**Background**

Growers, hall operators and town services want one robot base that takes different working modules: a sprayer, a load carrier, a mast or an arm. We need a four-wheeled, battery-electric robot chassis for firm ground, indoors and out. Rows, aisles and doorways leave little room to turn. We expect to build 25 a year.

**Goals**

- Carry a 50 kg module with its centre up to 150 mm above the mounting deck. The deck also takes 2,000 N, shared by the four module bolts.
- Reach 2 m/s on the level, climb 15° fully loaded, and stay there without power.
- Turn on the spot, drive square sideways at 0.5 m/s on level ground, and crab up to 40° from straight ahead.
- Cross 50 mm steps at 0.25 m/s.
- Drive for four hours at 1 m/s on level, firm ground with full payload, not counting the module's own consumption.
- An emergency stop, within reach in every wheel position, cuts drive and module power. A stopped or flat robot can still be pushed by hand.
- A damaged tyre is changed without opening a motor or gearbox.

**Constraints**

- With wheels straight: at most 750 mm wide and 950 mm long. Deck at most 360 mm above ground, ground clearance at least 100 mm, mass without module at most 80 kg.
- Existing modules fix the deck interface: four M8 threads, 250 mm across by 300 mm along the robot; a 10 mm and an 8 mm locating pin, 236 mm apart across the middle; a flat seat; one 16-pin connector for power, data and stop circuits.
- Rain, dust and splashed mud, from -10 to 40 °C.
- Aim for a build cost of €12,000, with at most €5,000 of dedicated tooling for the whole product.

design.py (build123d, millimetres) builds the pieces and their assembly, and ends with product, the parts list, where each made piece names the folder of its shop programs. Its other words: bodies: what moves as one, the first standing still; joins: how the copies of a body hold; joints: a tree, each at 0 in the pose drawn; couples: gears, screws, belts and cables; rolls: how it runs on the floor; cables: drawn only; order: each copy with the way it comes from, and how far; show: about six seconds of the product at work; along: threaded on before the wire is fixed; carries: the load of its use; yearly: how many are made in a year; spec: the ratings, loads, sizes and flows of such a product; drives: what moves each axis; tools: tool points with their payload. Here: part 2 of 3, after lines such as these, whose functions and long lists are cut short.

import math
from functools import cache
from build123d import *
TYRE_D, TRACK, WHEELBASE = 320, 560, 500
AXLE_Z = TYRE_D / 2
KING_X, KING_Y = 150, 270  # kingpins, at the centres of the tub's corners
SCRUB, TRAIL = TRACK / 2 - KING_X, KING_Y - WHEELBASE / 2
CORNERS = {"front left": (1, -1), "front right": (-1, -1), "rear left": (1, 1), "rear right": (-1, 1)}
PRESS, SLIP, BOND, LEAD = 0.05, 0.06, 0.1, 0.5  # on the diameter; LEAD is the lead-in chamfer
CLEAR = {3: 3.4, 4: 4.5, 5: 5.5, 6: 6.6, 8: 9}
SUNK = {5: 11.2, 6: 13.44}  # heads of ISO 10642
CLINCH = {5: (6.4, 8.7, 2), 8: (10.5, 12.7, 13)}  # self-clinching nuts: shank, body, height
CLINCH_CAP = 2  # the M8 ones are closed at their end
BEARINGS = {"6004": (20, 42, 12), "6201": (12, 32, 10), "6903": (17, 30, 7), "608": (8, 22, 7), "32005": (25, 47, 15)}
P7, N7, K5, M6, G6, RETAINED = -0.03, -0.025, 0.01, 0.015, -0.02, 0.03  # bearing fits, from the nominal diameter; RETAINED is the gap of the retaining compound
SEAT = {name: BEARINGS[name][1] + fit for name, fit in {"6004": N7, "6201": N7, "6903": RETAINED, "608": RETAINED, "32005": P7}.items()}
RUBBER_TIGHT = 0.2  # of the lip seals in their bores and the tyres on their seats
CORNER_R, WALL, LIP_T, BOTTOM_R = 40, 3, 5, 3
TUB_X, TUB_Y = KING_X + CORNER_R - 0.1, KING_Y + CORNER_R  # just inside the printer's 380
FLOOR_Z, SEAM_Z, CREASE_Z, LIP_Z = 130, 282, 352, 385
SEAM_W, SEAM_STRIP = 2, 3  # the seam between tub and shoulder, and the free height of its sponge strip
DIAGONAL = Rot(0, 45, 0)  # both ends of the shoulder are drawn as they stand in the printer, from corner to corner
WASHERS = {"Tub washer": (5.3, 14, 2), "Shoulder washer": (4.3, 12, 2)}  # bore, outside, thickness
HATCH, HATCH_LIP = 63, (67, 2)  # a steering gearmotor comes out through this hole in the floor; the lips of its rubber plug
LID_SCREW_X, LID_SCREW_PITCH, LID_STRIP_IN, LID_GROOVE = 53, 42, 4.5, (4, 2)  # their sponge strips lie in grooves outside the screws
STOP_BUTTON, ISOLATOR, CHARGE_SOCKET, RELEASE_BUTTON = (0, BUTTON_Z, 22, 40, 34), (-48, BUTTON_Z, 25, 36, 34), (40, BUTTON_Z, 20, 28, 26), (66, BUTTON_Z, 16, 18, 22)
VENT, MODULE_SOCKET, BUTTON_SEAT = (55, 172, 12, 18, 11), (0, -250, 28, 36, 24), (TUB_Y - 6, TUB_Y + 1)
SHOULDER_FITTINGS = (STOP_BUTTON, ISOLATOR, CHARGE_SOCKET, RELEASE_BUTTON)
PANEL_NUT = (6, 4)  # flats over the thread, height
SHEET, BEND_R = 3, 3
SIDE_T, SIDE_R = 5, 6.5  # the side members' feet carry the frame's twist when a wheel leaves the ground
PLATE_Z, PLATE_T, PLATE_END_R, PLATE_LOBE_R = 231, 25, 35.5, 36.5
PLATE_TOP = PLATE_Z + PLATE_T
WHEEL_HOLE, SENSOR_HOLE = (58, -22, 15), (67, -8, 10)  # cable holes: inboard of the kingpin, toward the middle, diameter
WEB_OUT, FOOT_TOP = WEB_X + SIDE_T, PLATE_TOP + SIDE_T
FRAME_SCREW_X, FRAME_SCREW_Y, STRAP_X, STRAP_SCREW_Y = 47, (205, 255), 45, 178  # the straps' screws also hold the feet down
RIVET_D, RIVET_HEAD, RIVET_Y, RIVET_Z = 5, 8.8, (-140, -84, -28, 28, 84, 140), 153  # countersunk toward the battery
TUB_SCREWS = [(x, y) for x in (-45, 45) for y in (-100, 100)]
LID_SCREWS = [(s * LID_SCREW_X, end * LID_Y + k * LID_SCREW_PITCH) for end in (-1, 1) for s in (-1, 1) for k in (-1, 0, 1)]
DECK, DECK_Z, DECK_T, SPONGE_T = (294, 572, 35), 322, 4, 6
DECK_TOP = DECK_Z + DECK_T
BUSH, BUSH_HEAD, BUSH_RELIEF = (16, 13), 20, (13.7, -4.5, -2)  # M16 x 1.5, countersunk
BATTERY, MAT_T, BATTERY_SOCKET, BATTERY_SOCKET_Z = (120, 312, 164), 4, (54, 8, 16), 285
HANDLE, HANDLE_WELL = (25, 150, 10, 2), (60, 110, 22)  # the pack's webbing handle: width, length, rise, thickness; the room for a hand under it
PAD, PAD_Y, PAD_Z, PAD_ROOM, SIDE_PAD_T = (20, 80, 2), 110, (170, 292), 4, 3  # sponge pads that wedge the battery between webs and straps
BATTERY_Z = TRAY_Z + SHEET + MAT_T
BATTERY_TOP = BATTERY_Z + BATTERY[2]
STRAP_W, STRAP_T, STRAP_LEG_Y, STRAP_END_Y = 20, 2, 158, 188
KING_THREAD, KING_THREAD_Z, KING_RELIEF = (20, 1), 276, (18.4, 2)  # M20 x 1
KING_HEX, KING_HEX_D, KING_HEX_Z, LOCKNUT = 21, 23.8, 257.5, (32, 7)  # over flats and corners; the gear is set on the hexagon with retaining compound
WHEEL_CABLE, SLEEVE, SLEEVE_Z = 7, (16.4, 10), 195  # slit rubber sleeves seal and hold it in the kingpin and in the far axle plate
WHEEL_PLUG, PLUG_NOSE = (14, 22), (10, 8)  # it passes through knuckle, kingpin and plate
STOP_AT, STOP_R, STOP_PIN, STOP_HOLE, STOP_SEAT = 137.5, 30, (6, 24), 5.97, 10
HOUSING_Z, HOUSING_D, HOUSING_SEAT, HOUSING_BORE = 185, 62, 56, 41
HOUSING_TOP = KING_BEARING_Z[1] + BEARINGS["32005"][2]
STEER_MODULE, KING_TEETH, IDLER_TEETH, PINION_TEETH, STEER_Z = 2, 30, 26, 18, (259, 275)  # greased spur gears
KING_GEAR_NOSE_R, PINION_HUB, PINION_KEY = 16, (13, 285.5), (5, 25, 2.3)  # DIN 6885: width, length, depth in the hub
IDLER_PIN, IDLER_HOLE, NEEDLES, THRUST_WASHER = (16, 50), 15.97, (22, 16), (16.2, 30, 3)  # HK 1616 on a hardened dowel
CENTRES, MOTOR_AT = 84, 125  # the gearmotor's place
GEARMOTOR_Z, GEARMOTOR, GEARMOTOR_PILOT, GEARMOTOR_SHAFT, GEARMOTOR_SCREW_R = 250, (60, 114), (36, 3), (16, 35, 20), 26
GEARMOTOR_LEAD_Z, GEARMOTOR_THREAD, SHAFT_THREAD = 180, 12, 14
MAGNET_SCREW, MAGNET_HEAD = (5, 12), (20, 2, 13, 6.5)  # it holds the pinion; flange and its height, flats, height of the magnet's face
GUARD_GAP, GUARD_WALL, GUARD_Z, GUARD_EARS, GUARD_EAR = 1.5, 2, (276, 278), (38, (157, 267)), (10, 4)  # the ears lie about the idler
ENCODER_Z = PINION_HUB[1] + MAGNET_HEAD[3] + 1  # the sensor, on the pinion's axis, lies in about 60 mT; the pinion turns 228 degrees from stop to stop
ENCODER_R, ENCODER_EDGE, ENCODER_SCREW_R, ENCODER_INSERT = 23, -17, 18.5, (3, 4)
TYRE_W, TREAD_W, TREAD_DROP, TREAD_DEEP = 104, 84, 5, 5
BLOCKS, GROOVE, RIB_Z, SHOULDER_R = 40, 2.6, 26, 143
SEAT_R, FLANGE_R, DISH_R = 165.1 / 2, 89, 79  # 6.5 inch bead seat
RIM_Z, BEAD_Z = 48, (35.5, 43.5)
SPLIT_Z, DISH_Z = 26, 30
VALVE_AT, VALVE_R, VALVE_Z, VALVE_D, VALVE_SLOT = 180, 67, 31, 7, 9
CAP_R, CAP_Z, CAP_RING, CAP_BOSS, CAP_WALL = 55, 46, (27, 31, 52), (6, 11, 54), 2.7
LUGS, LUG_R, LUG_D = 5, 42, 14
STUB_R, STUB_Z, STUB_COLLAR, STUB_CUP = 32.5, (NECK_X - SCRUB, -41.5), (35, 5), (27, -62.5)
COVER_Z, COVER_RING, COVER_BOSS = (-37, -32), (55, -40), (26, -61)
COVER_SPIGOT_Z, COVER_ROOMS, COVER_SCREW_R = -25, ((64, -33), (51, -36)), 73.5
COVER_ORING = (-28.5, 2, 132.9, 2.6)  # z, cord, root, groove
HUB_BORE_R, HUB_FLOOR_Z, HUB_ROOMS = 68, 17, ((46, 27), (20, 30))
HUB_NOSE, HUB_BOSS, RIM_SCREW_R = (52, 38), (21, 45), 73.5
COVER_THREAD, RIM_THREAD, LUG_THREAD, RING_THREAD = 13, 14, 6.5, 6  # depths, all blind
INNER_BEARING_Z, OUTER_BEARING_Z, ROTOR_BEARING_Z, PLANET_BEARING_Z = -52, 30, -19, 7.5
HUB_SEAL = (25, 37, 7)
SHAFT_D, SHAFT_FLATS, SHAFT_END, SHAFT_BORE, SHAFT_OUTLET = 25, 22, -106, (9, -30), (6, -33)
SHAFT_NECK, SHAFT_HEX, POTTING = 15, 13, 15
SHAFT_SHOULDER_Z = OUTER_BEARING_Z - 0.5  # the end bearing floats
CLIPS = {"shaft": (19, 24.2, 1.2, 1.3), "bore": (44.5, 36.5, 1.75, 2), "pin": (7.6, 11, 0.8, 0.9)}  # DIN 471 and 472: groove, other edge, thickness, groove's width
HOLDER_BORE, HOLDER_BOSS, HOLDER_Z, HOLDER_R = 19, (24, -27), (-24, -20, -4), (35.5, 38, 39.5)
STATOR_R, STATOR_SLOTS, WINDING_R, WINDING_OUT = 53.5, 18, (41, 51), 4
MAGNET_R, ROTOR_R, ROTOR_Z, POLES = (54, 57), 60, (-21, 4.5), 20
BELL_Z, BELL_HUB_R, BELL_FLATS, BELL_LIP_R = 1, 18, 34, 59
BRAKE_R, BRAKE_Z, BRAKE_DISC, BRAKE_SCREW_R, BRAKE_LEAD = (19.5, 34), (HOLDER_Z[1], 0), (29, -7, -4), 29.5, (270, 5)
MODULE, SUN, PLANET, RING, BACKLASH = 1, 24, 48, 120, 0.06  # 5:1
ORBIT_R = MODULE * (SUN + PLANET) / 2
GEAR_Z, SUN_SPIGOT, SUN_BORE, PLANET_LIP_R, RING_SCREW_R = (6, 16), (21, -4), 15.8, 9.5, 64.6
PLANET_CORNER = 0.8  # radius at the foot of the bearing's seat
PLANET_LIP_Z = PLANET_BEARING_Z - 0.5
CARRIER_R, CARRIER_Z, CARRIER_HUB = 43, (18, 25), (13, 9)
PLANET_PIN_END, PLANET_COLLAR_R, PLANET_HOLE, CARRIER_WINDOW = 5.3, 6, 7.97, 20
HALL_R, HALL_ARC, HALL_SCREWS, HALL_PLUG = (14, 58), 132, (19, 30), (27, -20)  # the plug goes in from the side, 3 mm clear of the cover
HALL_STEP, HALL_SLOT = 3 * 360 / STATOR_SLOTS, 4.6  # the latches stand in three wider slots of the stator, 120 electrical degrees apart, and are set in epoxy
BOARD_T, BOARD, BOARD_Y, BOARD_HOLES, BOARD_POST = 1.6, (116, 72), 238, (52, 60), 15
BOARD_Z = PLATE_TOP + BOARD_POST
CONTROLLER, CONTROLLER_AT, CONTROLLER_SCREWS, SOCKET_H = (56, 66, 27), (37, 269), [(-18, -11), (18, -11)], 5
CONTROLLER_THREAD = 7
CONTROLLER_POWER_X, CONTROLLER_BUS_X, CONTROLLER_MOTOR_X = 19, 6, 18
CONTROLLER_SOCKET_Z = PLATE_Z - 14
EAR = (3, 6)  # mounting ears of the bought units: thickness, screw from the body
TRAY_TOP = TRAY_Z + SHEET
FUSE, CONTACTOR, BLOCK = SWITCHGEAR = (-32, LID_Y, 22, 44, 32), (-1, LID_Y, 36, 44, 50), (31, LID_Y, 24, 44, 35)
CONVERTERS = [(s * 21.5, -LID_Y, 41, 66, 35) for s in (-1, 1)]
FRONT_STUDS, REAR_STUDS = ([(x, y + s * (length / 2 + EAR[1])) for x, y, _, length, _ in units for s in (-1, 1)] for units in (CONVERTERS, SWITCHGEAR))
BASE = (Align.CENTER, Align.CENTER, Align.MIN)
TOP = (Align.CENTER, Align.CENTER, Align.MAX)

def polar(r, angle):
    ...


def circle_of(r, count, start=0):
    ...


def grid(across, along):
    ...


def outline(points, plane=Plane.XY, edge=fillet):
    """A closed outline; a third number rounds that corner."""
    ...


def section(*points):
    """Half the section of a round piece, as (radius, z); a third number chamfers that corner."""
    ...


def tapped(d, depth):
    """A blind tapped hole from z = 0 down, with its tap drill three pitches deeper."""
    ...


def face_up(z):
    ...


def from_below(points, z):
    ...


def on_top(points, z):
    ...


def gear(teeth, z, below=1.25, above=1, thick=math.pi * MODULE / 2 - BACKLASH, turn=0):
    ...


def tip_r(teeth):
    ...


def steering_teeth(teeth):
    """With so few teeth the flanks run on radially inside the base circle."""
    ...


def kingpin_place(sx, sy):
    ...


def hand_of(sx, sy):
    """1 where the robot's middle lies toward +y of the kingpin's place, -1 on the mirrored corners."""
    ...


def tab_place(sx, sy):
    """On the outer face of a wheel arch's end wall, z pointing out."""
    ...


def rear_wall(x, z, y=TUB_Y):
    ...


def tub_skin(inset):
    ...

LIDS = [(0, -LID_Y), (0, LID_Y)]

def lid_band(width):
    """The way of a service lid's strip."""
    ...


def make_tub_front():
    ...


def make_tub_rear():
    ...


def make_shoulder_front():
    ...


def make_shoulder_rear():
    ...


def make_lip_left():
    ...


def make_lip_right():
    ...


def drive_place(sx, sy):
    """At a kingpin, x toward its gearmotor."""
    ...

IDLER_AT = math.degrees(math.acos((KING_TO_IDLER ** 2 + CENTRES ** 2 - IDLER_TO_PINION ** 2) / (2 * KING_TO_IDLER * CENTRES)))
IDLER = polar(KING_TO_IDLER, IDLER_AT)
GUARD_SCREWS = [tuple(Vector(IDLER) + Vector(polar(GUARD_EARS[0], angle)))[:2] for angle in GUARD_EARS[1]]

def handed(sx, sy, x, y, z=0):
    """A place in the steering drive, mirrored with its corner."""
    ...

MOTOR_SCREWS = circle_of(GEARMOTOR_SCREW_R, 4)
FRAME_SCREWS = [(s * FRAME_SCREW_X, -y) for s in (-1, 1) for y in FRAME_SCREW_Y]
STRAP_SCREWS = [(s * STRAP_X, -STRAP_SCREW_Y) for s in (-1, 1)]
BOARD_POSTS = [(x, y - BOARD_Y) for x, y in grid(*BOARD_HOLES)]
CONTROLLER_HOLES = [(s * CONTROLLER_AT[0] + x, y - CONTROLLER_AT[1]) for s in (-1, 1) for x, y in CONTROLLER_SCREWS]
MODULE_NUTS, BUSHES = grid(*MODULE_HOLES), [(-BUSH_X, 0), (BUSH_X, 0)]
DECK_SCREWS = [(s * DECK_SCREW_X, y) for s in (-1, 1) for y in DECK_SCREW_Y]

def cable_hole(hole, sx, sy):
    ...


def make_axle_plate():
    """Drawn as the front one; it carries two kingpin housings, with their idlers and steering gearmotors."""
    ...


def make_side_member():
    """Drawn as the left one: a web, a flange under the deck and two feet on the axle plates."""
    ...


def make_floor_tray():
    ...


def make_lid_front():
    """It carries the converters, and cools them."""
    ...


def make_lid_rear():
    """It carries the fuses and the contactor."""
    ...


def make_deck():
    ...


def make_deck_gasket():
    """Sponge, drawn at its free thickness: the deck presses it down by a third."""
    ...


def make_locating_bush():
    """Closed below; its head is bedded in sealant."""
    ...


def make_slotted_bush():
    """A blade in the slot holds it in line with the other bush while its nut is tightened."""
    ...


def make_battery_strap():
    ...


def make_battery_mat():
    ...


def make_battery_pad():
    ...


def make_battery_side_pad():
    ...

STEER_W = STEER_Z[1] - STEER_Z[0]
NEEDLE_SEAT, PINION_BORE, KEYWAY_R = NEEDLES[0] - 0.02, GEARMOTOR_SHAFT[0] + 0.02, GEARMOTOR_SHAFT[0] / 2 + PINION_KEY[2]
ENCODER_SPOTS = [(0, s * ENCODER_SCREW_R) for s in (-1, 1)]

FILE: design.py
def gear_hexagon():
    with BuildSketch(face_up(HOUSING_TOP)) as hexagon:
        RegularPolygon(KING_HEX / 2, 6, major_radius=False)
        fillet(hexagon.vertices(), 0.8)
    return hexagon.sketch


@cache
def make_kingpin_gear():
    """The locknut preloads the bearings through it; its nose bears on the upper cone only."""
    with BuildPart() as wheel:
        extrude(steering_teeth(KING_TEETH), STEER_W, dir=(0, 0, 1))
        with Locations((0, 0, HOUSING_TOP)):
            Cylinder(KING_GEAR_NOSE_R, STEER_Z[0] - HOUSING_TOP, align=BASE)
        extrude(gear_hexagon(), STEER_Z[1] - HOUSING_TOP, mode=Mode.SUBTRACT)
    return wheel.part


@cache
def make_idler_gear():
    with BuildPart() as idler:
        extrude(steering_teeth(IDLER_TEETH), STEER_W, dir=(0, 0, 1))
        with Locations((0, 0, STEER_Z[1])):
            CounterSinkHole(NEEDLE_SEAT / 2, NEEDLE_SEAT / 2 + LEAD, STEER_W, 90)
    return idler.part


@cache
def make_steering_pinion():
    """The keyway lies under a tooth."""
    length = PINION_HUB[1] - STEER_Z[0]
    with BuildPart() as pinion:
        extrude(steering_teeth(PINION_TEETH), STEER_W, dir=(0, 0, 1))
        revolve(section((0, STEER_Z[1]), (PINION_HUB[0], STEER_Z[1]), (*PINION_HUB, LEAD), (0, PINION_HUB[1])), Axis.Z)
        with Locations(*from_below([(0, 0)], STEER_Z[0])):
            CounterSinkHole(PINION_BORE / 2, PINION_BORE / 2 + LEAD, length, 90)
        with Locations((0, 0, STEER_Z[0])):
            Box(KEYWAY_R, PINION_KEY[0] + SLIP / 2, length, align=(Align.MIN, Align.CENTER, Align.MIN), mode=Mode.SUBTRACT)
    return pinion.part


def gear_rooms(wall):
    with BuildSketch(face_up(PLATE_TOP)) as rooms:
        for at, teeth in (((0, 0), KING_TEETH), (IDLER, IDLER_TEETH), ((CENTRES, 0), PINION_TEETH)):
            with Locations(at):
                Circle(tip_r(teeth) + GUARD_GAP + wall)
    return rooms.sketch


@cache
def make_gear_guard():
    """It keeps the grease in and the cables out, holds the idler down, and carries the encoder board; the idler's pin locates it."""
    under, top = GUARD_Z
    with BuildPart() as guard:
        extrude(gear_rooms(GUARD_WALL), top - PLATE_TOP)
        with BuildSketch(face_up(PLATE_TOP)):
            for screw in GUARD_SCREWS:
                SlotCenterPoint((Vector(screw) + Vector(IDLER)) / 2, screw, GUARD_EAR[0])
        extrude(amount=GUARD_EAR[1])
        with Locations((CENTRES, 0, top)):
            Cylinder(tip_r(PINION_TEETH) + GUARD_GAP + GUARD_WALL, ENCODER_Z - top, align=BASE)
        extrude(gear_rooms(0), under - PLATE_TOP, mode=Mode.SUBTRACT)
        with Locations((*IDLER, under)):
            Cylinder(THRUST_WASHER[1] / 2, under - STEER_Z[1] - 0.5, align=TOP)
        for d, points in ((LOCKNUT[0] + 2 * GUARD_GAP, [(0, 0)]), (IDLER_PIN[0] + 0.3, [IDLER]), (2 * (PINION_HUB[0] + GUARD_GAP), [(CENTRES, 0)]), (CLEAR[3], GUARD_SCREWS)):
            with Locations(*on_top(points, ENCODER_Z)):
                Hole(d / 2, ENCODER_Z - PLATE_TOP)
        with Locations((CENTRES, 0)), Locations(*on_top(ENCODER_SPOTS, ENCODER_Z)):
            Hole((ENCODER_INSERT[0] + 1) / 2, ENCODER_INSERT[1] + 2)
    return guard.part


@cache
def make_gear_guard_mirrored():
    with BuildPart() as guard:
        add(make_gear_guard())
        mirror(about=Plane.XZ, mode=Mode.REPLACE)
    return guard.part


@cache
def make_encoder_board():
    """About the pinion's axis; the plug lies at its flat edge, toward the kingpin."""
    with BuildPart() as board:
        with BuildSketch():
            Circle(ENCODER_R)
            split(bisect_by=Plane.YZ.offset(ENCODER_EDGE))
            with Locations(*ENCODER_SPOTS):
                Circle(1.6, mode=Mode.SUBTRACT)
        extrude(amount=BOARD_T)
    return board.part


# ---------------------------------------------------------------- Wheel

COVER_SCREWS, RIM_SCREWS, RING_SCREWS = circle_of(COVER_SCREW_R, 6), circle_of(RIM_SCREW_R, 6, 30), circle_of(RING_SCREW_R, 6, 15)
LUG_SCREWS, BRAKE_SCREWS, PLANETS = circle_of(LUG_R, LUGS, 180), circle_of(BRAKE_SCREW_R, 3), circle_of(ORBIT_R, 3)
CARRIER_WINDOWS = circle_of(ORBIT_R - 9, 3, 60)
HALL_TAPS = [polar(HALL_SCREWS[0], s * HALL_SCREWS[1]) for s in (-1, 1)]
INNER_CLIP_Z = INNER_BEARING_Z + BEARINGS["6004"][2]
LUG_Z = HUB_NOSE[1] + 3


def rim_flange(s):
    """From the bead seat round the flange into the dish, on the outer (1) or inner side."""
    return [(SEAT_R, s * BEAD_Z[1]), (FLANGE_R, s * BEAD_Z[1], 1), (FLANGE_R, s * RIM_Z, 1), (DISH_R, s * RIM_Z, 2)]


@cache
def make_hub_shell():
    """The inner half of the rim, and the drum round motor and gears."""
    (room, room_z), (hub, hub_z) = HUB_ROOMS
    seat, seat_z = SEAT["6201"] / 2, OUTER_BEARING_Z + BEARINGS["6201"][2]
    with BuildPart() as shell:
        revolve(section(*rim_flange(-1), (DISH_R, COVER_Z[1]), (HUB_BORE_R, COVER_Z[1], 1), (HUB_BORE_R, HUB_FLOOR_Z), (room, HUB_FLOOR_Z), (room, room_z), (hub, room_z), (hub, hub_z - 1),
                        (seat, hub_z - 1, LEAD), (seat, seat_z), (seat - 3, seat_z), (seat - 3, seat_z + 2), (0, seat_z + 2), (0, HUB_BOSS[1]), (*HUB_BOSS, 1), (HUB_BOSS[0], HUB_NOSE[1]),
                        (*HUB_NOSE, 1), (HUB_NOSE[0], SPLIT_Z), (SEAT_R, SPLIT_Z, 1)), Axis.Z)
        with Locations(*from_below(COVER_SCREWS, COVER_Z[1])):
            add(tapped(5, COVER_THREAD), mode=Mode.SUBTRACT)
        with Locations(*on_top(RIM_SCREWS, SPLIT_Z)):
            add(tapped(6, RIM_THREAD), mode=Mode.SUBTRACT)
        with Locations(*on_top(LUG_SCREWS, HUB_NOSE[1])):
            add(tapped(4, LUG_THREAD), mode=Mode.SUBTRACT)
        with Locations(*from_below(RING_SCREWS, HUB_FLOOR_Z)):
            add(tapped(3, RING_THREAD), mode=Mode.SUBTRACT)
    return shell.part


def valve_slot_plan():
    with BuildSketch() as plan:
        with Locations(Rot(0, 0, VALVE_AT) * Pos(VALVE_R + 10, 0)):
            SlotCenterToCenter(20, VALVE_SLOT)
    return plan.sketch


@cache
def make_rim_ring():
    """With the air let out, it comes off for a new tyre or tube; the hub stays on the robot."""
    bore = HUB_NOSE[0] + SLIP
    with BuildPart() as ring:
        revolve(section((bore, SPLIT_Z, LEAD), (SEAT_R, SPLIT_Z, 1), *rim_flange(1), (DISH_R, DISH_Z), (bore, DISH_Z)), Axis.Z)
        with Locations(*on_top(RIM_SCREWS, DISH_Z)):
            Hole(CLEAR[6] / 2, DISH_Z - SPLIT_Z)
        extrude(face_up(SPLIT_Z) * valve_slot_plan(), BEAD_Z[0] - SPLIT_Z, mode=Mode.SUBTRACT)
    return ring.part


@cache
def make_hub_cover():
    (wide, wide_z), (narrow, narrow_z) = COVER_ROOMS
    spigot, seat, seal, clip = HUB_BORE_R - SLIP / 2, SEAT["6004"] / 2, HUB_SEAL[1] / 2, CLIPS["bore"]
    z, _, root, width = COVER_ORING
    with BuildPart() as cover:
        revolve(section((seal, COVER_BOSS[1], LEAD), (*COVER_BOSS, 1), (COVER_BOSS[0], COVER_RING[1]), (*COVER_RING, 1.5), (COVER_RING[0], COVER_Z[0]), (DISH_R - 0.3, COVER_Z[0], LEAD),
                        (DISH_R - 0.3, COVER_Z[1]), (spigot, COVER_Z[1]), (spigot, z - width / 2), (root / 2, z - width / 2), (root / 2, z + width / 2), (spigot, z + width / 2),
                        (spigot, COVER_SPIGOT_Z, LEAD), (wide, COVER_SPIGOT_Z), (wide, wide_z), (narrow, wide_z), (narrow, narrow_z), (seat, narrow_z, LEAD), (seat, INNER_CLIP_Z + clip[3]),
                        (clip[0] / 2, INNER_CLIP_Z + clip[3]), (clip[0] / 2, INNER_CLIP_Z), (seat, INNER_CLIP_Z), (seat, INNER_BEARING_Z), (seal, INNER_BEARING_Z)), Axis.Z)
        with Locations(*COVER_SCREWS):
            Hole(CLEAR[5] / 2)
    return cover.part


@cache
def make_hub_cap():
    skirt, under = CAP_R - CAP_WALL, CAP_Z - CAP_WALL
    (r0, r1, ring_z), (dimple, boss, boss_z) = CAP_RING, CAP_BOSS
    floor = HUB_BOSS[1] + 0.3
    with BuildPart() as cap:
        revolve(outline([(skirt, DISH_Z + 0.5), (CAP_R, DISH_Z + 0.5), (CAP_R, CAP_Z, 4), (r1 + 2, CAP_Z + 1, 2), (r1, ring_z, 1), (r0, ring_z, 1), (r0 - 1, floor + CAP_WALL), (boss + 1, floor + CAP_WALL),
                         (boss, boss_z, 1.5), (dimple, boss_z, 0.8), (dimple - 1, boss_z - 3), (0, boss_z - 3), (0, floor), (r0, floor), (r1, under), (skirt, under, 1.5)], Plane.XZ), Axis.Z)
        with Locations(*on_top(LUG_SCREWS, HUB_NOSE[1])):
            Cylinder(LUG_D / 2 + 1.8, CAP_Z - HUB_NOSE[1] - 1, align=BASE)
        with Locations(*on_top(LUG_SCREWS, CAP_Z + 2)):
            CounterBoreHole(CLEAR[4] / 2, LUG_D / 2, CAP_Z + 2 - LUG_Z, 12)
    return cap.part


@cache
def make_stub():
    """It covers the hub's seal and sets the wheel's distance from the knuckle."""
    bore, collar_z = (SHAFT_D - PRESS) / 2, STUB_Z[1] - STUB_COLLAR[1]
    with BuildPart() as stub:
        revolve(section((bore, STUB_Z[0], LEAD), (STUB_R, STUB_Z[0], 1.5), (STUB_R, collar_z - 2), (STUB_COLLAR[0], collar_z), (STUB_COLLAR[0], STUB_Z[1], LEAD),
                        (STUB_CUP[0], STUB_Z[1], LEAD), STUB_CUP, (bore, STUB_CUP[1], LEAD)), Axis.Z)
    return stub.part


@cache
def make_wheel_shaft():
    """The flats face +x and -x; the stator carrier's seat is knurled."""
    r, journal, holder, neck = SHAFT_D / 2, BEARINGS["6004"][0] / 2, (HOLDER_BORE + PRESS) / 2, SHAFT_NECK / 2
    rotor, tip = (BEARINGS["6903"][0] + K5) / 2, (BEARINGS["6201"][0] + G6) / 2
    groove, _, _, width = CLIPS["shaft"]
    neck_z, end = ROTOR_BEARING_Z + 2 * BEARINGS["6903"][2], OUTER_BEARING_Z + BEARINGS["6201"][2] + 0.5
    with BuildPart() as shaft:
        revolve(section((SHAFT_BORE[0] / 2, SHAFT_END, 1), (r, SHAFT_END, LEAD), (r, INNER_BEARING_Z, LEAD), (journal, INNER_BEARING_Z), (journal, INNER_CLIP_Z), (groove / 2, INNER_CLIP_Z),
                        (groove / 2, INNER_CLIP_Z + width), (journal, INNER_CLIP_Z + width), (journal, HOLDER_BOSS[1]), (holder, HOLDER_BOSS[1]), (holder, ROTOR_BEARING_Z, 0.3),
                        (rotor, ROTOR_BEARING_Z), (rotor, neck_z, 0.3), (neck, neck_z), (neck, SHAFT_SHOULDER_Z), (tip, SHAFT_SHOULDER_Z), (tip, end, LEAD), (0, end),
                        (0, SHAFT_BORE[1] + 1.6), (SHAFT_BORE[0] / 2, SHAFT_BORE[1])), Axis.Z)
        with BuildSketch(face_up(SHAFT_END)):
            Circle(SHAFT_D)
            Rectangle(SHAFT_FLATS, 3 * SHAFT_D, mode=Mode.SUBTRACT)
        extrude(amount=STUB_Z[0] - SHAFT_END, mode=Mode.SUBTRACT)
        with BuildSketch(face_up(CARRIER_Z[0])):
            Circle(SHAFT_D)
            RegularPolygon((SHAFT_HEX - SLIP) / 2, 6, major_radius=False, mode=Mode.SUBTRACT)
        extrude(amount=SHAFT_SHOULDER_Z - CARRIER_Z[0], mode=Mode.SUBTRACT)
        with Locations(Plane.XZ.location * Pos(0, SHAFT_OUTLET[1])):
            Hole(SHAFT_OUTLET[0] / 2)
    return shaft.part


@cache
def make_stator_carrier():
    (z0, z1, z2), (inside, seat, flange) = HOLDER_Z, HOLDER_R
    seat -= BOND / 2
    with BuildPart() as carrier:
        revolve(section((HOLDER_BORE / 2, HOLDER_BOSS[1], 0.3), (*HOLDER_BOSS, 0.3), (HOLDER_BOSS[0], z0), (flange, z0, 0.3), (flange, z1), (seat, z1), (seat, z2, LEAD), (inside, z2, LEAD),
                        (inside, z1), (HOLDER_BORE / 2, z1, 0.3)), Axis.Z)
        for d, points in ((CLEAR[4], BRAKE_SCREWS), (BRAKE_LEAD[1], [polar(BRAKE_SCREW_R, BRAKE_LEAD[0])]), (3, [(-x, y) for x, y in HALL_TAPS])):
            with Locations(*points):
                Hole(d / 2)
    return carrier.part


@cache
def make_rotor_bell():
    """Its closed disc keeps the gears' grease off the brake."""
    seat, seat_z, z0, z1 = SEAT["6903"] / 2, ROTOR_BEARING_Z + 2 * BEARINGS["6903"][2], ROTOR_BEARING_Z, ROTOR_Z[1]
    spigot, lip = MAGNET_R[1] - BOND / 2, z1 - 1
    with BuildPart() as bell:
        revolve(section((seat, z0, LEAD), (BELL_HUB_R, z0, 0.3), (BELL_HUB_R, BELL_Z - 1), (spigot, BELL_Z - 1, LEAD), (spigot, lip), (BELL_LIP_R, lip), (BELL_LIP_R, z1),
                        (SUN_SPIGOT[0] / 2, z1, LEAD), (SUN_SPIGOT[0] / 2, seat_z + 0.5), (seat - 2, seat_z + 0.5), (seat - 2, seat_z), (seat, seat_z)), Axis.Z)
        with BuildSketch(face_up(z0)):
            Circle(BELL_HUB_R + 1)
            Rectangle(BELL_FLATS, 4 * BELL_HUB_R, mode=Mode.SUBTRACT)
        extrude(amount=BRAKE_DISC[2] + 1 - z0, mode=Mode.SUBTRACT)
    return bell.part


@cache
def make_sun_gear():
    with BuildPart() as sun:
        extrude(gear(SUN, ROTOR_Z[1]), GEAR_Z[1] + 1 - ROTOR_Z[1], dir=(0, 0, 1))
        revolve(section((0, SUN_SPIGOT[1]), ((SUN_SPIGOT[0] + PRESS) / 2, SUN_SPIGOT[1], LEAD), ((SUN_SPIGOT[0] + PRESS) / 2, ROTOR_Z[1]), (0, ROTOR_Z[1])), Axis.Z)
        Hole(SUN_BORE / 2)
    return sun.part


@cache
def make_planet_gear():
    seat = SEAT["608"] / 2
    with BuildPart() as planet:
        extrude(gear(PLANET, GEAR_Z[0]), GEAR_Z[1] - GEAR_Z[0], dir=(0, 0, 1))
        Hole(PLANET_LIP_R)
        with Locations((0, 0, GEAR_Z[1])):
            CounterSinkHole(seat, seat + LEAD, GEAR_Z[1] - PLANET_LIP_Z, 90)
        fillet(planet.edges().filter_by_position(Axis.Z, PLANET_LIP_Z - 0.1, PLANET_LIP_Z + 0.1).sort_by(SortBy.LENGTH)[-1], PLANET_CORNER)
    return planet.part


def ring_gear_gaps():
    return gear(RING, GEAR_Z[0], below=1, above=1.25, thick=math.pi * MODULE / 2 + BACKLASH, turn=180 / RING)


@cache
def make_ring_gear():
    with BuildPart() as ring:
        revolve(section((0, GEAR_Z[0]), (HUB_BORE_R - SLIP / 2, GEAR_Z[0], 0.3), (HUB_BORE_R - SLIP / 2, HUB_FLOOR_Z, LEAD), (0, HUB_FLOOR_Z)), Axis.Z)
        extrude(ring_gear_gaps(), HUB_FLOOR_Z - GEAR_Z[0], dir=(0, 0, 1), mode=Mode.SUBTRACT)
        with Locations(*RING_SCREWS):
            Hole(CLEAR[3] / 2)
    return ring.part


@cache
def make_planet_carrier():
    (z0, z1), (hub, nose), top = CARRIER_Z, CARRIER_HUB, SHAFT_SHOULDER_Z
    with BuildPart() as carrier:
        revolve(section((0, z0), (CARRIER_R, z0, LEAD), (CARRIER_R, z1, LEAD), (hub, z1), (hub, top - 1.5), (nose, top - 1.5), (nose, top), (0, top)), Axis.Z)
        with BuildSketch(face_up(z0)):
            RegularPolygon(SHAFT_HEX / 2, 6, major_radius=False)
            with Locations(*PLANETS):
                Circle(PLANET_HOLE / 2)
            with Locations(*CARRIER_WINDOWS):
                Circle(CARRIER_WINDOW / 2)
        extrude(amount=top - z0, mode=Mode.SUBTRACT)
    return carrier.part


@cache
def make_planet_pin():
    r, collar_z = BEARINGS["608"][0] / 2, PLANET_BEARING_Z + BEARINGS["608"][2]
    groove, _, _, width = CLIPS["pin"]
    with BuildPart() as pin:
        revolve(section((0, PLANET_PIN_END), (r, PLANET_PIN_END, 0.3), (r, PLANET_BEARING_Z - width), (groove / 2, PLANET_BEARING_Z - width), (groove / 2, PLANET_BEARING_Z), (r, PLANET_BEARING_Z),
                        (r, collar_z), (PLANET_COLLAR_R, collar_z), (PLANET_COLLAR_R, CARRIER_Z[0]), (r, CARRIER_Z[0]), (r, CARRIER_Z[1], LEAD), (0, CARRIER_Z[1])), Axis.Z)
    return pin.part


@cache
def make_hall_board():
    """A sector beside the windings, about the axle."""
    with BuildPart() as board:
        revolve(section((HALL_R[0], 0), (HALL_R[1], 0), (HALL_R[1], BOARD_T), (HALL_R[0], BOARD_T)).rotate(Axis.Z, -HALL_ARC / 2), Axis.Z, HALL_ARC)
        with Locations(*HALL_TAPS):
            Hole(1.6)
    return board.part


@cache
def make_main_board():
    """The blank of both the power board and the safety board."""
    with BuildPart() as board:
        with BuildSketch():
            RectangleRounded(*BOARD, 3)
            with Locations(*grid(*BOARD_HOLES)):
                Circle(1.6, mode=Mode.SUBTRACT)
        extrude(amount=BOARD_T)
    return board.part


def make_power_board():
    return make_main_board()


def make_safety_board():
    return make_main_board()


# ---------------------------------------------------------------- Bought parts


def tyre_cavity(inset):
    bead, side, crown = BEAD_Z[0] - inset, TYRE_W / 2 - 7 - inset, TYRE_D / 2 - 11 - inset
    half = [(SEAT_R + inset if inset else SEAT_R - RUBBER_TIGHT, bead), (FLANGE_R + 3, bead, 10), (112, side, 25), (crown, side - 3, 22 - inset)]
    return [*half, *[(p[0], -p[1], *p[2:]) for p in reversed(half)]]

@cache
def make_tyre():
    r, side, tread, step = TYRE_D / 2, TYRE_W / 2, TREAD_W / 2, 360 / BLOCKS
    floor, rib_floor, bead = r - TREAD_DEEP - 1, r - TREAD_DEEP - 2, SEAT_R - RUBBER_TIGHT / 2
    with BuildPart() as cuts:
        for s, turn in ((1, 0), (-1, step / 2)):  # grooves between the shoulder blocks
            groove = [(rib_floor, RIB_Z), (r + 2, RIB_Z), (r + 2, side + 2), (SHOULDER_R - 6, side + 2), (SHOULDER_R - 2, side - 5), (rib_floor - 3, tread - 2)]
            extrude(outline([(x, s * z) for x, z in groove], Plane.XZ.rotated((0, 0, turn))), GROOVE / 2, both=True)
        w, p = GROOVE / 2, math.pi * TYRE_D / BLOCKS / 4
        with BuildSketch(Plane((floor, 0, 0), (0, 0, 1), (1, 0, 0))):  # the two middle rows of stones
            Polygon((-RIB_Z, p - w), (-14, p + 3 - w), (-5, p - 1 - w), (0.5, -p + 1), (-2, -2 * p + 1.2), (0.6, -2 * p + 1.2), (3, -p - 1), (14, -p - 3 - w), (RIB_Z, -p - w),
                    (RIB_Z, -p + w), (14, -p - 3 + w), (4, -p + 1 + w), (-2, p + 1), (0.6, 2 * p - 1.2), (-2, 2 * p - 1.2), (-4.6, p + 1.5), (-14, p + 3 + w), (-RIB_Z, p + w), align=None)
        extrude(amount=TREAD_DEEP + 3)
    with BuildPart() as tyre:
        with BuildSketch(Plane.XZ):
            with BuildLine():
                for s in (1, -1):
                    Polyline((bead, 0), (bead, s * BEAD_Z[1]), (FLANGE_R + 0.3, s * BEAD_Z[1]), (FLANGE_R + 1.5, s * (RIM_Z - 1.5)))
                    ThreePointArc((FLANGE_R + 1.5, s * (RIM_Z - 1.5)), (116, s * side), (SHOULDER_R - 4, s * (side - 3)))
                    Polyline((SHOULDER_R - 4, s * (side - 3)), (SHOULDER_R - 3, s * (side - 2)), (SHOULDER_R + 6, s * (side - 4)), (r - TREAD_DROP, s * tread))
                ThreePointArc((r - TREAD_DROP, tread), (r, 0), (r - TREAD_DROP, -tread))
            make_face()
            add(outline(tyre_cavity(0)), mode=Mode.SUBTRACT)
            with Locations((rib_floor - 0.3, RIB_Z), (rib_floor - 0.3, -RIB_Z)):
                Rectangle(10, GROOVE, align=(Align.MIN, Align.CENTER), mode=Mode.SUBTRACT)
        revolve(axis=Axis.Z)
        with PolarLocations(0, BLOCKS):
            add(cuts.part, mode=Mode.SUBTRACT)
    return tyre.part


@cache
def make_inner_tube():
    with BuildPart() as tube:
        revolve(outline(tyre_cavity(0.1), Plane.XZ), Axis.Z)
        with BuildLine(Plane.XZ.rotated((0, 0, VALVE_AT))) as stem:
            FilletPolyline((SEAT_R + 1, VALVE_Z), (VALVE_R, VALVE_Z), (VALVE_R, RIM_Z - 3), radius=VALVE_D / 2 + 1)
        with BuildSketch(Plane(stem.line @ 0, z_dir=stem.line % 0)):
            Circle(VALVE_D / 2)
        sweep()
        revolve(outline(tyre_cavity(1.3), Plane.XZ), Axis.Z, mode=Mode.SUBTRACT)
    return tube.part


@cache
def make_insert(d, length):
    with BuildPart() as insert:
        Cylinder((d + 1) / 2, length, align=TOP)
        Hole(d / 2)
    return insert.part


@cache
def make_ring(bore, outside, width):
    """Magnet rings, the rings of bearings, sleeves and washers."""
    with BuildPart() as ring:
        revolve(section(*[(d / 2, z, 0.3) for d, z in ((bore, 0), (outside, 0), (outside, width), (bore, width))]), Axis.Z)
    return ring.part


def bearing(name):
    """Its inner and its outer ring."""
    d, outside, width = BEARINGS[name]
    between = d + (0.6 if name == "32005" else 0.32) * (outside - d)
    return make_ring(d, between, width), make_ring(between + 0.6, outside, width)


@cache
def make_lip_seal(d, outside, width):
    r0, r1 = d / 2, (outside + RUBBER_TIGHT) / 2
    with BuildPart() as seal:
        revolve(section((r0 + 0.6, 0), (r1, 0, 0.3), (r1, width), (r1 - 1.5, width), (r1 - 1.5, 1.5), (r0 + 2, 1.5), (r0 + 2, width - 0.5), (r0 + 0.6, width - 0.5), (r0, width - 1.5), (r0, width - 2), (r0 + 0.6, 1.5)), Axis.Z)
    return seal.part


@cache
def make_seam_strip():
    """Laid along the tub's rim, and drawn at its free height: the shoulder presses it down by a third."""
    middle = face_up(SEAM_Z - SEAM_W / 2) * Face.make_rect(3 * TUB_X, 3 * TUB_Y)
    with BuildPart() as strip:
        extrude(Pos(0, 0, -SEAM_W / 2) * ((tub_skin(0) - tub_skin(WALL)) & middle).face(), SEAM_STRIP, dir=(0, 0, 1))
    return strip.part


@cache
def make_lid_strip():
    """Drawn at its free height, down from the floor of its groove."""
    with BuildPart() as strip:
        extrude(lid_band(SEAM_STRIP), -SEAM_STRIP)
    return strip.part


@cache
def make_hatch_plug():
    """z = 0 is the outer face of the floor; the groove is drawn a little tighter than the panel."""
    r, (lip, t), grip = HATCH / 2 + 0.3, HATCH_LIP, 0.2
    with BuildPart() as plug:
        revolve(section((0, -t), (lip / 2, -t, 1), (lip / 2, grip), (r, grip), (r, WALL - grip), (lip / 2, WALL - grip), (r, WALL + t), (r - 3, WALL + t), (r - 3, 0), (0, 0)), Axis.Z)
    return plug.part


@cache
def make_o_ring(bore, cord):
    with BuildPart() as ring:
        Torus((bore + cord) / 2, cord / 2)
    return ring.part


@cache
def make_circlip(kind):
    groove, edge, thickness, _ = CLIPS[kind]
    taper = (edge - groove) / 8  # it is half as wide at its gap as at its back
    with BuildPart() as clip:
        with BuildSketch():
            for k, (d, x) in enumerate(sorted([(groove, 0), (edge - 2 * taper, -taper)], reverse=True)):
                with Locations((x, 0)):
                    Circle(d / 2, mode=Mode.SUBTRACT if k else Mode.ADD)
            Rectangle(groove, groove / 5, align=(Align.MIN, Align.CENTER), mode=Mode.SUBTRACT)
        extrude(amount=thickness)
    return clip.part


HEADS = {"ISO4762": {3: (5.5, 3), 4: (7, 4), 5: (8.5, 5), 6: (10, 6), 8: (13, 8)}, "ISO7380": {3: (5.7, 1.65), 4: (7.6, 2.2), 5: (9.5, 2.75), 6: (10.5, 3.3), 8: (14, 4.4)}}
KEYS = {"ISO4762": {3: 2.5, 4: 3, 5: 4, 6: 5, 8: 6}, "ISO7380": {3: 2, 4: 2.5, 5: 3, 6: 4, 8: 5}, "ISO10642": {5: 3, 6: 4}, "ISO4026": {6: 3}}


@cache
def make_screw(name):
    standard, size = name.split(" M")
    d, length = map(int, size.split("x"))
    r, top = d / 2, 0
    if standard in HEADS:
        wide, top = HEADS[standard][d]
        head = [(r, 0), (wide / 2, 0), *([(wide / 2, top, d / 10)] if standard == "ISO4762" else [(wide / 2, 0.15 * top), (0.42 * wide, 0.6 * top), (0.25 * wide, top)])]
    else:
        head = [(r, r - SUNK[d] / 2), (SUNK[d] / 2, 0)] if standard == "ISO10642" else [(r, 0)]
    with BuildPart() as screw:
        revolve(section((0, -length), (r, -length, min(0.12 * d, 0.6)), *head, (0, top)), Axis.Z)
        with BuildSketch(face_up(top)):
            RegularPolygon(KEYS[standard][d] / 2, 6, major_radius=False)
        extrude(amount=-0.4 * d, mode=Mode.SUBTRACT)
    return screw.part


@cache
def make_nut(d, flats, height):
    with BuildPart() as nut:
        with BuildSketch():
            RegularPolygon(flats / 2, 6, major_radius=False)
            Circle(d / 2, mode=Mode.SUBTRACT)
        extrude(amount=height)
    return nut.part


@cache
def make_insert_nut():
    """ISO 10511 M4."""
    with BuildPart() as nut:
        add(make_nut(4, 7, 3.2))
        revolve(section((2, 3.2), (3.3, 3.2), (3.3, 5, LEAD), (2, 5)), Axis.Z)
    return nut.part


@cache
def make_clinch_nut(d):
    shank, body, height = CLINCH[d]
    shank += 0.09 * (d == 8)  # over its serrated ring
    end = [(0, height), (0, height - CLINCH_CAP), (d / 2, height - CLINCH_CAP)] if d == 8 else [(d / 2, height)]
    with BuildPart() as nut:
        revolve(section((d / 2, -0.9), (shank / 2, -0.9), (shank / 2, 0), (body / 2, 0), (body / 2, height), *end), Axis.Z)
    return nut.part


@cache
def make_stud():
    with BuildPart() as stud:
        revolve(section((0, 0), (4 / 2, 0), (4 / 2, 12, LEAD), (0, 12)), Axis.Z)
    return stud.part


@cache
def make_rivet():
    r, head, grip = RIVET_D / 2, RIVET_HEAD / 2, SHEET + SIDE_T
    with BuildPart() as rivet:
        revolve(outline([(0, -grip), (head, -grip), (r, head - r - grip), (r, 0), (4.35, 0), (3, 2.2), (0, 3)], Plane.XZ), Axis.Z)
    return rivet.part


@cache
def make_dowel(d, length):
    with BuildPart() as dowel:
        revolve(section((0, 0), (d / 2, 0, 0.6), (d / 2, length, 0.6), (0, length)), Axis.Z)
    return dowel.part


@cache
def make_standoff(height):
    with BuildPart() as post:
        with BuildSketch():
            RegularPolygon(5.5 / 2, 6, major_radius=False)
        extrude(amount=height)
        Cylinder(1.5, 6, align=TOP)
        with Locations((0, 0, height)):
            Hole(1.5, 7)
    return post.part


@cache
def make_locknut():
    bore, (outside, height) = KING_THREAD[0] / 2, LOCKNUT
    with BuildPart() as nut:
        revolve(section((bore, 0), (outside / 2, 0, 0.5), (outside / 2, height, 0.5), (bore, height)), Axis.Z)
        with Locations(*on_top(circle_of((bore + outside / 2) / 2, 4), height)):
            Hole(1.5, 4)
    return nut.part


@cache
def make_gearmotor():
    """z = 0 is its flange; the lead leaves toward +y."""
    (d, length), (pilot, pilot_h), bore = GEARMOTOR, GEARMOTOR_PILOT, GEARMOTOR_SHAFT[2] / 2 + 0.05
    with BuildPart() as case:
        revolve(section((0, -length), (d / 2 - 1.5, -length, 2), (d / 2 - 1.5, -60), (d / 2, -60, 0.5), (d / 2, 0, 0.5), (pilot / 2, 0), (pilot / 2, pilot_h, 0.5), (bore, pilot_h), (bore, -20), (0, -20)), Axis.Z)
        with Locations(Pos(0, 0, GEARMOTOR_LEAD_Z - GEARMOTOR_Z) * Rot(-90, 0, 0)):
            Cylinder(5, d / 2, align=BASE)
        with Locations(*MOTOR_SCREWS):
            add(tapped(5, GEARMOTOR_THREAD), mode=Mode.SUBTRACT)
    return case.part


@cache
def make_gearmotor_shaft():
    """With its key, and a tapped centre."""
    (d, length, collar), shoulder_z = GEARMOTOR_SHAFT, STEER_Z[0] - GEARMOTOR_Z
    with BuildPart() as shaft:
        revolve(section((0, -19.9), (collar / 2, -19.9), (collar / 2, shoulder_z), (d / 2, shoulder_z), (d / 2, length, 0.5), (0, length)), Axis.Z)
        with Locations((0, 0, shoulder_z + 0.5)):
            Box(d / 2 + 2, *PINION_KEY[:2], align=(Align.MIN, Align.CENTER, Align.MIN))
        with Locations((0, 0, length)):
            add(tapped(MAGNET_SCREW[0], SHAFT_THREAD), mode=Mode.SUBTRACT)
    return shaft.part


@cache
def make_magnet_screw():
    """The magnet lies flush in its head."""
    (d, length), (flange, flange_h, flats, height) = MAGNET_SCREW, MAGNET_HEAD
    with BuildPart() as screw:
        revolve(section((0, -length), (d / 2, -length, 0.6), (d / 2, 0), (flange / 2, 0), (flange / 2, flange_h, 0.5), (0, flange_h)), Axis.Z)
        with BuildSketch(face_up(flange_h)):
            RegularPolygon(flats / 2, 6, major_radius=False)
        extrude(amount=height - flange_h)
    return screw.part


@cache
def make_wheel_plug():
    """z = 0 is the mouth of its socket."""
    (d, length), (nose, deep) = WHEEL_PLUG, PLUG_NOSE
    with BuildPart() as plug:
        revolve(section((0, -length), (d / 2, -length, 2), (d / 2, 0), ((nose + PRESS) / 2, 0), ((nose + PRESS) / 2, deep - 0.5, LEAD), (0, deep - 0.5)), Axis.Z)
    return plug.part


@cache
def make_stator():
    """It is bonded to its carrier in a jig, with one pin in the middle latch's slot and one in the hole of the brake's lead."""
    (_, z0, z1), (r0, r1) = HOLDER_Z, WINDING_R
    with BuildPart() as stator:
        revolve(section((HOLDER_R[1], z0, 0.3), (STATOR_R, z0), (STATOR_R, z1), (HOLDER_R[1], z1)), Axis.Z)
        with Locations((0, 0, (z0 + z1) / 2)), PolarLocations((r0 + r1) / 2, STATOR_SLOTS):
            Box(r1 - r0, 13, z1 - z0 + 2 * WINDING_OUT - 1)
        with Locations((0, 0, z0)), PolarLocations(STATOR_R, STATOR_SLOTS, 180 / STATOR_SLOTS):
            Box(2 * (STATOR_R - r1), 2.5, z1 - z0, align=BASE, mode=Mode.SUBTRACT)
        with Locations((0, 0, z0)), PolarLocations(STATOR_R, 3, 180 - HALL_STEP - 180 / STATOR_SLOTS, 2 * HALL_STEP, endpoint=True):
            Box(2 * (STATOR_R - r1), HALL_SLOT, z1 - z0, align=BASE, mode=Mode.SUBTRACT)
    return stator.part


@cache
def make_magnet_rotor():
    (r0, r1), (_, z0, z1) = MAGNET_R, HOLDER_Z
    with BuildPart() as rotor:
        revolve(section((r0, z0), (r1, z0), (r1, z1), (r0, z1)), Axis.Z)
        with PolarLocations(r0, POLES):
            Box(8, 2, 60, mode=Mode.SUBTRACT)
        revolve(section((r1, ROTOR_Z[0]), (ROTOR_R, ROTOR_Z[0]), (ROTOR_R, ROTOR_Z[1] - 1), (r1, ROTOR_Z[1] - 1, 0.3)), Axis.Z)
    return rotor.part


@cache
def make_brake():
    """Field, springs, armature and end plate."""
    (r0, r1), (z0, z1), (disc, d0, d1) = BRAKE_R, (BRAKE_Z[0], BRAKE_Z[1] - 1), BRAKE_DISC
    with BuildPart() as brake:
        revolve(section((r0, z0), (r1, z0, 0.5), (r1, z1, 0.5), (r0, z1), (r0, d1 + 0.1), (disc + 1, d1 + 0.1), (disc + 1, d0 - 0.1), (r0, d0 - 0.1)), Axis.Z)
        with Locations(*from_below(BRAKE_SCREWS, z0)):
            add(tapped(4, 8), mode=Mode.SUBTRACT)
    return brake.part


@cache
def make_brake_disc():
    r, z0, z1 = BRAKE_DISC
    with BuildPart() as disc:
        with BuildSketch(face_up(z0)):
            Circle(r)
            add(Circle(BELL_HUB_R + BOND / 2, mode=Mode.PRIVATE) & Rectangle(BELL_FLATS + BOND, 2 * r, mode=Mode.PRIVATE), mode=Mode.SUBTRACT)
        extrude(amount=z1 - z0)
    return disc.part


@cache
def make_controller():
    """It hangs under z = 0, on screws from above; supply and bus sockets face +y, the motors' down, the encoders' sideways."""
    width, length, height = CONTROLLER
    z = CONTROLLER_SOCKET_Z - PLATE_Z
    with BuildPart() as unit:
        Box(width, length, height, align=TOP)
        fillet(unit.edges().filter_by(Axis.Z), 3)
        for s in (-1, 1):
            for place, size in ((Pos(s * CONTROLLER_POWER_X, length / 2, z) * Rot(-90, 0, 0), (12, 12)), (Pos(s * CONTROLLER_BUS_X, length / 2, z) * Rot(-90, 0, 0), (9, 9)),
                                (Pos(s * width / 2, CONTROLLER_AT[1] - KING_Y + SENSOR_HOLE[1], z) * Rot(0, s * 90, 0), (7, 10))):
                with Locations(place):
                    Box(*size, SOCKET_H, align=BASE)
        with Locations(*from_below([(s * CONTROLLER_MOTOR_X, 0) for s in (-1, 1)], -height - SOCKET_H)):
            Cylinder(WHEEL_PLUG[0] / 2 + 1, SOCKET_H, align=TOP)
            Hole(PLUG_NOSE[0] / 2, PLUG_NOSE[1])
        with Locations(*CONTROLLER_SCREWS):
            add(tapped(4, CONTROLLER_THREAD), mode=Mode.SUBTRACT)
    return unit.part


@cache
def make_lid_unit(width, length, height):
    """Fuse holder, contactor, distribution block and converters: a case with two ears."""
    with BuildPart() as unit:
        Box(width, length, height, align=BASE)
        fillet(unit.edges().filter_by(Axis.Z), 3)
        with BuildSketch():
            SlotCenterToCenter(length + 2 * EAR[1], 11, rotation=90)
            with Locations(*[(0, s * (length / 2 + EAR[1])) for s in (-1, 1)]):
                Circle(CLEAR[4] / 2, mode=Mode.SUBTRACT)
        extrude(amount=EAR[0])
    return unit.part


@cache
def make_battery():
    (width, length, rise, t), top = HANDLE, BATTERY[2]
    under, over = [(length / 2 - 10, top), (HANDLE_WELL[1] / 2 - 5, top + rise - t)], [(length / 2, top), (length / 2, top + t), (length / 2 - 9, top + t), (HANDLE_WELL[1] / 2 - 4, top + rise)]
    half = [*reversed(under), *over]
    with BuildPart() as pack:
        Box(*BATTERY, align=BASE)
        fillet(pack.edges().filter_by(Axis.X), 2)
        with Locations((0, BATTERY[1] / 2, BATTERY_SOCKET_Z - BATTERY_Z)):
            Box(*BATTERY_SOCKET, align=(Align.CENTER, Align.MIN, Align.CENTER))
        with BuildSketch(face_up(top)):
            RectangleRounded(*HANDLE_WELL[:2], 10)
        extrude(amount=-HANDLE_WELL[2], mode=Mode.SUBTRACT)
        extrude(outline([*half, *[(-y, z) for y, z in reversed(half)]], Plane.YZ), width / 2, both=True)
    return pack.part


@cache
def make_fitting(fitting):
    """A panel fitting: z = 0 is the panel's face, and its threaded barrel points to -z."""
    _, _, d, head, depth = fitting
    r = head / 2
    heads = {STOP_BUTTON: [(14, 0), (14, 6), (9, 7), (9, 13), (r, 14), (r, 20, 2), (r - 8, 23), (0, 24)], ISOLATOR: [(r, 0), (r, 5, 1), (15, 5), (15, 9), (0, 9)],
             CHARGE_SOCKET: [(r, 0), (r, 3), (r - 2, 3), (r - 2, 12, 1), (0, 12)], RELEASE_BUTTON: [(r, 0), (r, 4, 0.5), (r - 2, 4), (r - 2, 2), (0, 2)],
             VENT: [(r, 0), (r, 6, 1.5), (0, 6)], MODULE_SOCKET: [(r, 0), (r, 1.5, 0.5), (11, 1.5), (11, -8), (0, -8)]}
    with BuildPart() as part:
        revolve(section((0, -depth), (d / 2, -depth, 0.5), (d / 2, 0), *heads[fitting]), Axis.Z)
        if fitting == ISOLATOR:
            with Locations((0, 0, 9)):
                Box(8, 28, 12, align=BASE)
    return part.part


# ---------------------------------------------------------------- Places


def wheel_place(sx, sy):
    return Plane((sx * TRACK / 2, sy * WHEELBASE / 2, AXLE_Z), (0, 0, 1), (sx, 0, 0)).location


def stop_place(sx, sy):
    return kingpin_place(sx, sy) * Rot(0, 0, hand_of(sx, sy) * STOP_AT)


def motor_place(sx, sy):
    return drive_place(sx, sy) * Pos(CENTRES, 0, GEARMOTOR_Z) * Rot(0, 0, 0 if hand_of(sx, sy) > 0 else 180)


def meshing(turn, teeth, toward, mate):
    """How far a gear is turned that meshes with one turned so, and lies in this direction from it."""
    return toward + 180 + 180 / mate - (turn - toward) * teeth / mate


IDLER_TURN = meshing(STOP_AT - MOTOR_AT, KING_TEETH, IDLER_AT, IDLER_TEETH)
PINION_TURN = meshing(IDLER_TURN, IDLER_TEETH, math.degrees(math.atan2(-IDLER[1], CENTRES - IDLER[0])), PINION_TEETH)


def idler_place(sx, sy):
    return handed(sx, sy, *IDLER) * Rot(0, 0, hand_of(sx, sy) * IDLER_TURN)


def pinion_place(sx, sy):
    return handed(sx, sy, CENTRES, 0) * Rot(0, 0, hand_of(sx, sy) * PINION_TURN)


def encoder_place(sx, sy):
    return handed(sx, sy, CENTRES, 0, ENCODER_Z)


def plug_place(sx, sy):
    return Pos(sx * (CONTROLLER_AT[0] + CONTROLLER_MOTOR_X), sy * CONTROLLER_AT[1], PLATE_Z - CONTROLLER[2] - SOCKET_H)


def hatch_place(sx, sy):
    return drive_place(sx, sy) * Pos(CENTRES, 0, FLOOR_Z)


def sleeve_place(sx, sy):
    return Pos(*cable_hole(WHEEL_HOLE, sx, sy), PLATE_TOP - SLEEVE[1])


def clamp_place(sx, sy):
    return kingpin_place(sx, sy) * Pos(0, hand_of(sx, sy) * TRAIL)


def each(place, *inner):
    """The same places at all four corners."""
    return [place(*corner) * at for corner in CORNERS.values() for at in inner or [Pos()]]


def both_ends(*inner):
    """Places given for the front, and the same turned round for the rear."""
    return [Rot(0, 0, turn) * at for turn in (0, 180) for at in inner or [Pos()]]


def at_z(*heights):
    return [Pos(0, 0, z) for z in heights]


def planets_at(z):
    return [Pos(x, y, z) * Rot(0, 0, 180 / PLANET) for x, y in PLANETS]


def fitting_place(fitting):
    if fitting == MODULE_SOCKET:
        return Pos(*fitting[:2], DECK_TOP)
    return rear_wall(*fitting[:2], BUTTON_SEAT[1] if fitting in SHOULDER_FITTINGS else TUB_Y)


FITTINGS = {**{name: (fitting, BUTTON_SEAT[1] - BUTTON_SEAT[0]) for name, fitting in zip(("Stop button", "Isolator", "Charge socket", "Release button"), SHOULDER_FITTINGS)},
            "Vent": (VENT, WALL), "Module socket": (MODULE_SOCKET, DECK_T)}


def fitted(name):
    return fitting_place(FITTINGS[name][0]) * make_fitting(FITTINGS[name][0])


def fitted_nut(name):
    fitting, panel = FITTINGS[name]
    shape = make_ring if fitting in SHOULDER_FITTINGS else make_nut  # those in the shoulder have knurled rings
    return fitting_place(fitting) * Pos(0, 0, -panel - PANEL_NUT[1]) * shape(fitting[2], fitting[2] + PANEL_NUT[0], PANEL_NUT[1])


def on_lid(unit):
    return Pos(*unit[:2], FLOOR_Z) * make_lid_unit(*unit[2:])


# The screws have a black zinc-flake coat, and go in with medium threadlocker.
SCREWS = {"Tub screw": "ISO7380 M5x12", "Lid screw": "ISO7380 M5x16", "Shoulder screw": "ISO7380 M4x12", "Frame screw": "ISO7380 M8x20", "Deck screw": "ISO10642 M5x12", "Strap screw": "ISO7380 M6x20",
          "Controller screw": "ISO4762 M4x30", "Board screw": "ISO7380 M3x6", "Encoder screw": "ISO7380 M3x6", "Housing set screw": "ISO4026 M6x10",
          "Gearmotor screw": "ISO10642 M5x16", "Guard screw": "ISO7380 M3x10", "Kingpin screw": "ISO10642 M6x16", "Clamp screw": "ISO4762 M6x25", "Brake screw": "ISO7380 M4x10",
          "Hall screw": "ISO7380 M3x6", "Ring gear screw": "ISO4762 M3x16", "Cover screw": "ISO4762 M5x16", "Rim screw": "ISO7380 M6x16", "Cap screw": "ISO4762 M4x8"}


def screws(name, places):
    return [at * make_screw(SCREWS[name]) for at in places]


def copies(piece, places):
    return [at * piece for at in places]


def washers(name, places):
    return copies(make_ring(*WASHERS[name]), places)


def on_washers(name, places):
    return [at * Pos(0, 0, WASHERS[name][2]) for at in places]


RIVETS = [Pos(s * (WEB_OUT + SHEET), y, RIVET_Z) * Rot(0, s * 90, 0) for s in (1, -1) for y in RIVET_Y]
LID_STUDS, FLOOR_SCREWS = FRONT_STUDS + REAR_STUDS, TUB_SCREWS + LID_SCREWS
TUB_SEATS, LID_SEATS = from_below(TUB_SCREWS, FLOOR_Z), from_below(LID_SCREWS, FLOOR_Z - SHEET)
PADS = {"Battery pad": on_top(grid(2 * STRAP_X, 2 * PAD_Y), BATTERY_TOP),
        "Battery side pad": [Pos(x, y, z) * Rot(0, math.copysign(90, x), 0) for x, y in grid(BATTERY[0], 2 * PAD_Y) for z in PAD_Z]}
GEARMOTOR_SEATS = each(motor_place, *on_top(MOTOR_SCREWS, PLATE_TOP - GEARMOTOR_Z))
ROTOR_BEARINGS = at_z(ROTOR_BEARING_Z, ROTOR_BEARING_Z + BEARINGS["6903"][2])
HALL_PLACE = Pos(0, 0, HOLDER_BOSS[1]) * Rot(0, 180, 0)
SEAL_Z = HOUSING_Z + 0.5

if __name__ == "__main__":
    assembly = Compound(children=[
        Location() * make_tub_front(),  # Tub front-1
        Location() * make_tub_rear(),  # Tub rear-1
        DIAGONAL.inverse() * make_shoulder_front(),  # Shoulder front-1
        DIAGONAL.inverse() * make_shoulder_rear(),  # Shoulder rear-1
        Location() * make_lip_left(),  # Lip left-1
        Location() * make_lip_right(),  # Lip right-1
        *copies(make_insert(4, 8), each(tab_place, Pos(0, 0, -WALL - 0.1))),  # Shoulder insert
        Location() * make_seam_strip(),  # Seam strip-1
        *washers("Shoulder washer", each(tab_place)),  # Shoulder washer
        *screws("Shoulder screw", on_washers("Shoulder washer", each(tab_place))),  # Shoulder screw
        *washers("Tub washer", TUB_SEATS + LID_SEATS),  # Tub washer
        *screws("Tub screw", on_washers("Tub washer", TUB_SEATS)),  # Tub screw
        Location() * make_lid_front(),  # Lid front-1
        Location() * make_lid_rear(),  # Lid rear-1
        *copies(make_lid_strip(), on_top(LIDS, FLOOR_Z + LID_GROOVE[1])),  # Lid strip
        *screws("Lid screw", on_washers("Tub washer", LID_SEATS)),  # Lid screw
        *copies(make_hatch_plug(), each(hatch_place)),  # Hatch plug
        Location() * make_floor_tray(),  # Floor tray-1
        *copies(make_clinch_nut(5), on_top(FLOOR_SCREWS, TRAY_TOP)),  # Tray nut
        *copies(make_side_member(), both_ends()),  # Side member
        *copies(make_clinch_nut(5), from_below(DECK_SCREWS, DECK_Z - SIDE_T)),  # Flange nut
        *copies(make_rivet(), RIVETS),  # Rivet
        *copies(make_axle_plate(), both_ends()),  # Axle plate
        *screws("Frame screw", both_ends(*on_top(FRAME_SCREWS, FOOT_TOP))),  # Frame screw
        Location() * make_deck(),  # Deck-1
        Location() * make_deck_gasket(),  # Deck gasket-1
        *screws("Deck screw", on_top(DECK_SCREWS, DECK_TOP)),  # Deck screw
        *copies(make_clinch_nut(8), from_below(MODULE_NUTS, DECK_Z)),  # Module nut
        Location((*BUSHES[0], DECK_TOP)) * make_locating_bush(),  # Locating bush-1
        Location((*BUSHES[1], DECK_TOP)) * make_slotted_bush(),  # Slotted bush-1
        *copies(make_nut(BUSH[0], 24, 8), from_below(BUSHES, DECK_Z)),  # Bush nut
        Location((0, 0, TRAY_TOP)) * make_battery_mat(),  # Battery mat-1
        Location((0, 0, BATTERY_Z)) * make_battery(),  # Battery-1
        *copies(make_battery_pad(), PADS["Battery pad"]),  # Battery pad
        *copies(make_battery_side_pad(), PADS["Battery side pad"]),  # Battery side pad
        *copies(make_battery_strap(), [Pos(s * STRAP_X, 0) for s in (-1, 1)]),  # Battery strap
        *screws("Strap screw", both_ends(*on_top(STRAP_SCREWS, FOOT_TOP + STRAP_T))),  # Strap screw
        on_lid(FUSE),  # Main fuse-1
        on_lid(CONTACTOR),  # Contactor-1
        on_lid(BLOCK),  # Distribution block-1
        on_lid(CONVERTERS[0]),  # Converter 24 V-1
        on_lid(CONVERTERS[1]),  # Converter 12 V-1
        *copies(make_stud(), on_top(LID_STUDS, FLOOR_Z - SHEET)),  # Unit stud
        *copies(make_insert_nut(), on_top(LID_STUDS, FLOOR_Z + EAR[0])),  # Unit nut
        *copies(make_controller(), both_ends(*[Pos(s * CONTROLLER_AT[0], -CONTROLLER_AT[1], PLATE_Z) for s in (-1, 1)])),  # Motor controller
        *screws("Controller screw", both_ends(*on_top(CONTROLLER_HOLES, PLATE_TOP))),  # Controller screw
        *copies(make_standoff(BOARD_POST), both_ends(*on_top(BOARD_POSTS, PLATE_TOP))),  # Board post
        Location((0, -BOARD_Y, BOARD_Z)) * make_power_board(),  # Power board-1
        Location((0, BOARD_Y, BOARD_Z), (0, 0, 180)) * make_safety_board(),  # Safety board-1
        *screws("Board screw", both_ends(*on_top(BOARD_POSTS, BOARD_Z + BOARD_T))),  # Board screw
        fitted("Stop button"),  # Stop button-1
        fitted_nut("Stop button"),  # Stop button nut-1
        fitted("Isolator"),  # Isolator-1
        fitted_nut("Isolator"),  # Isolator nut-1
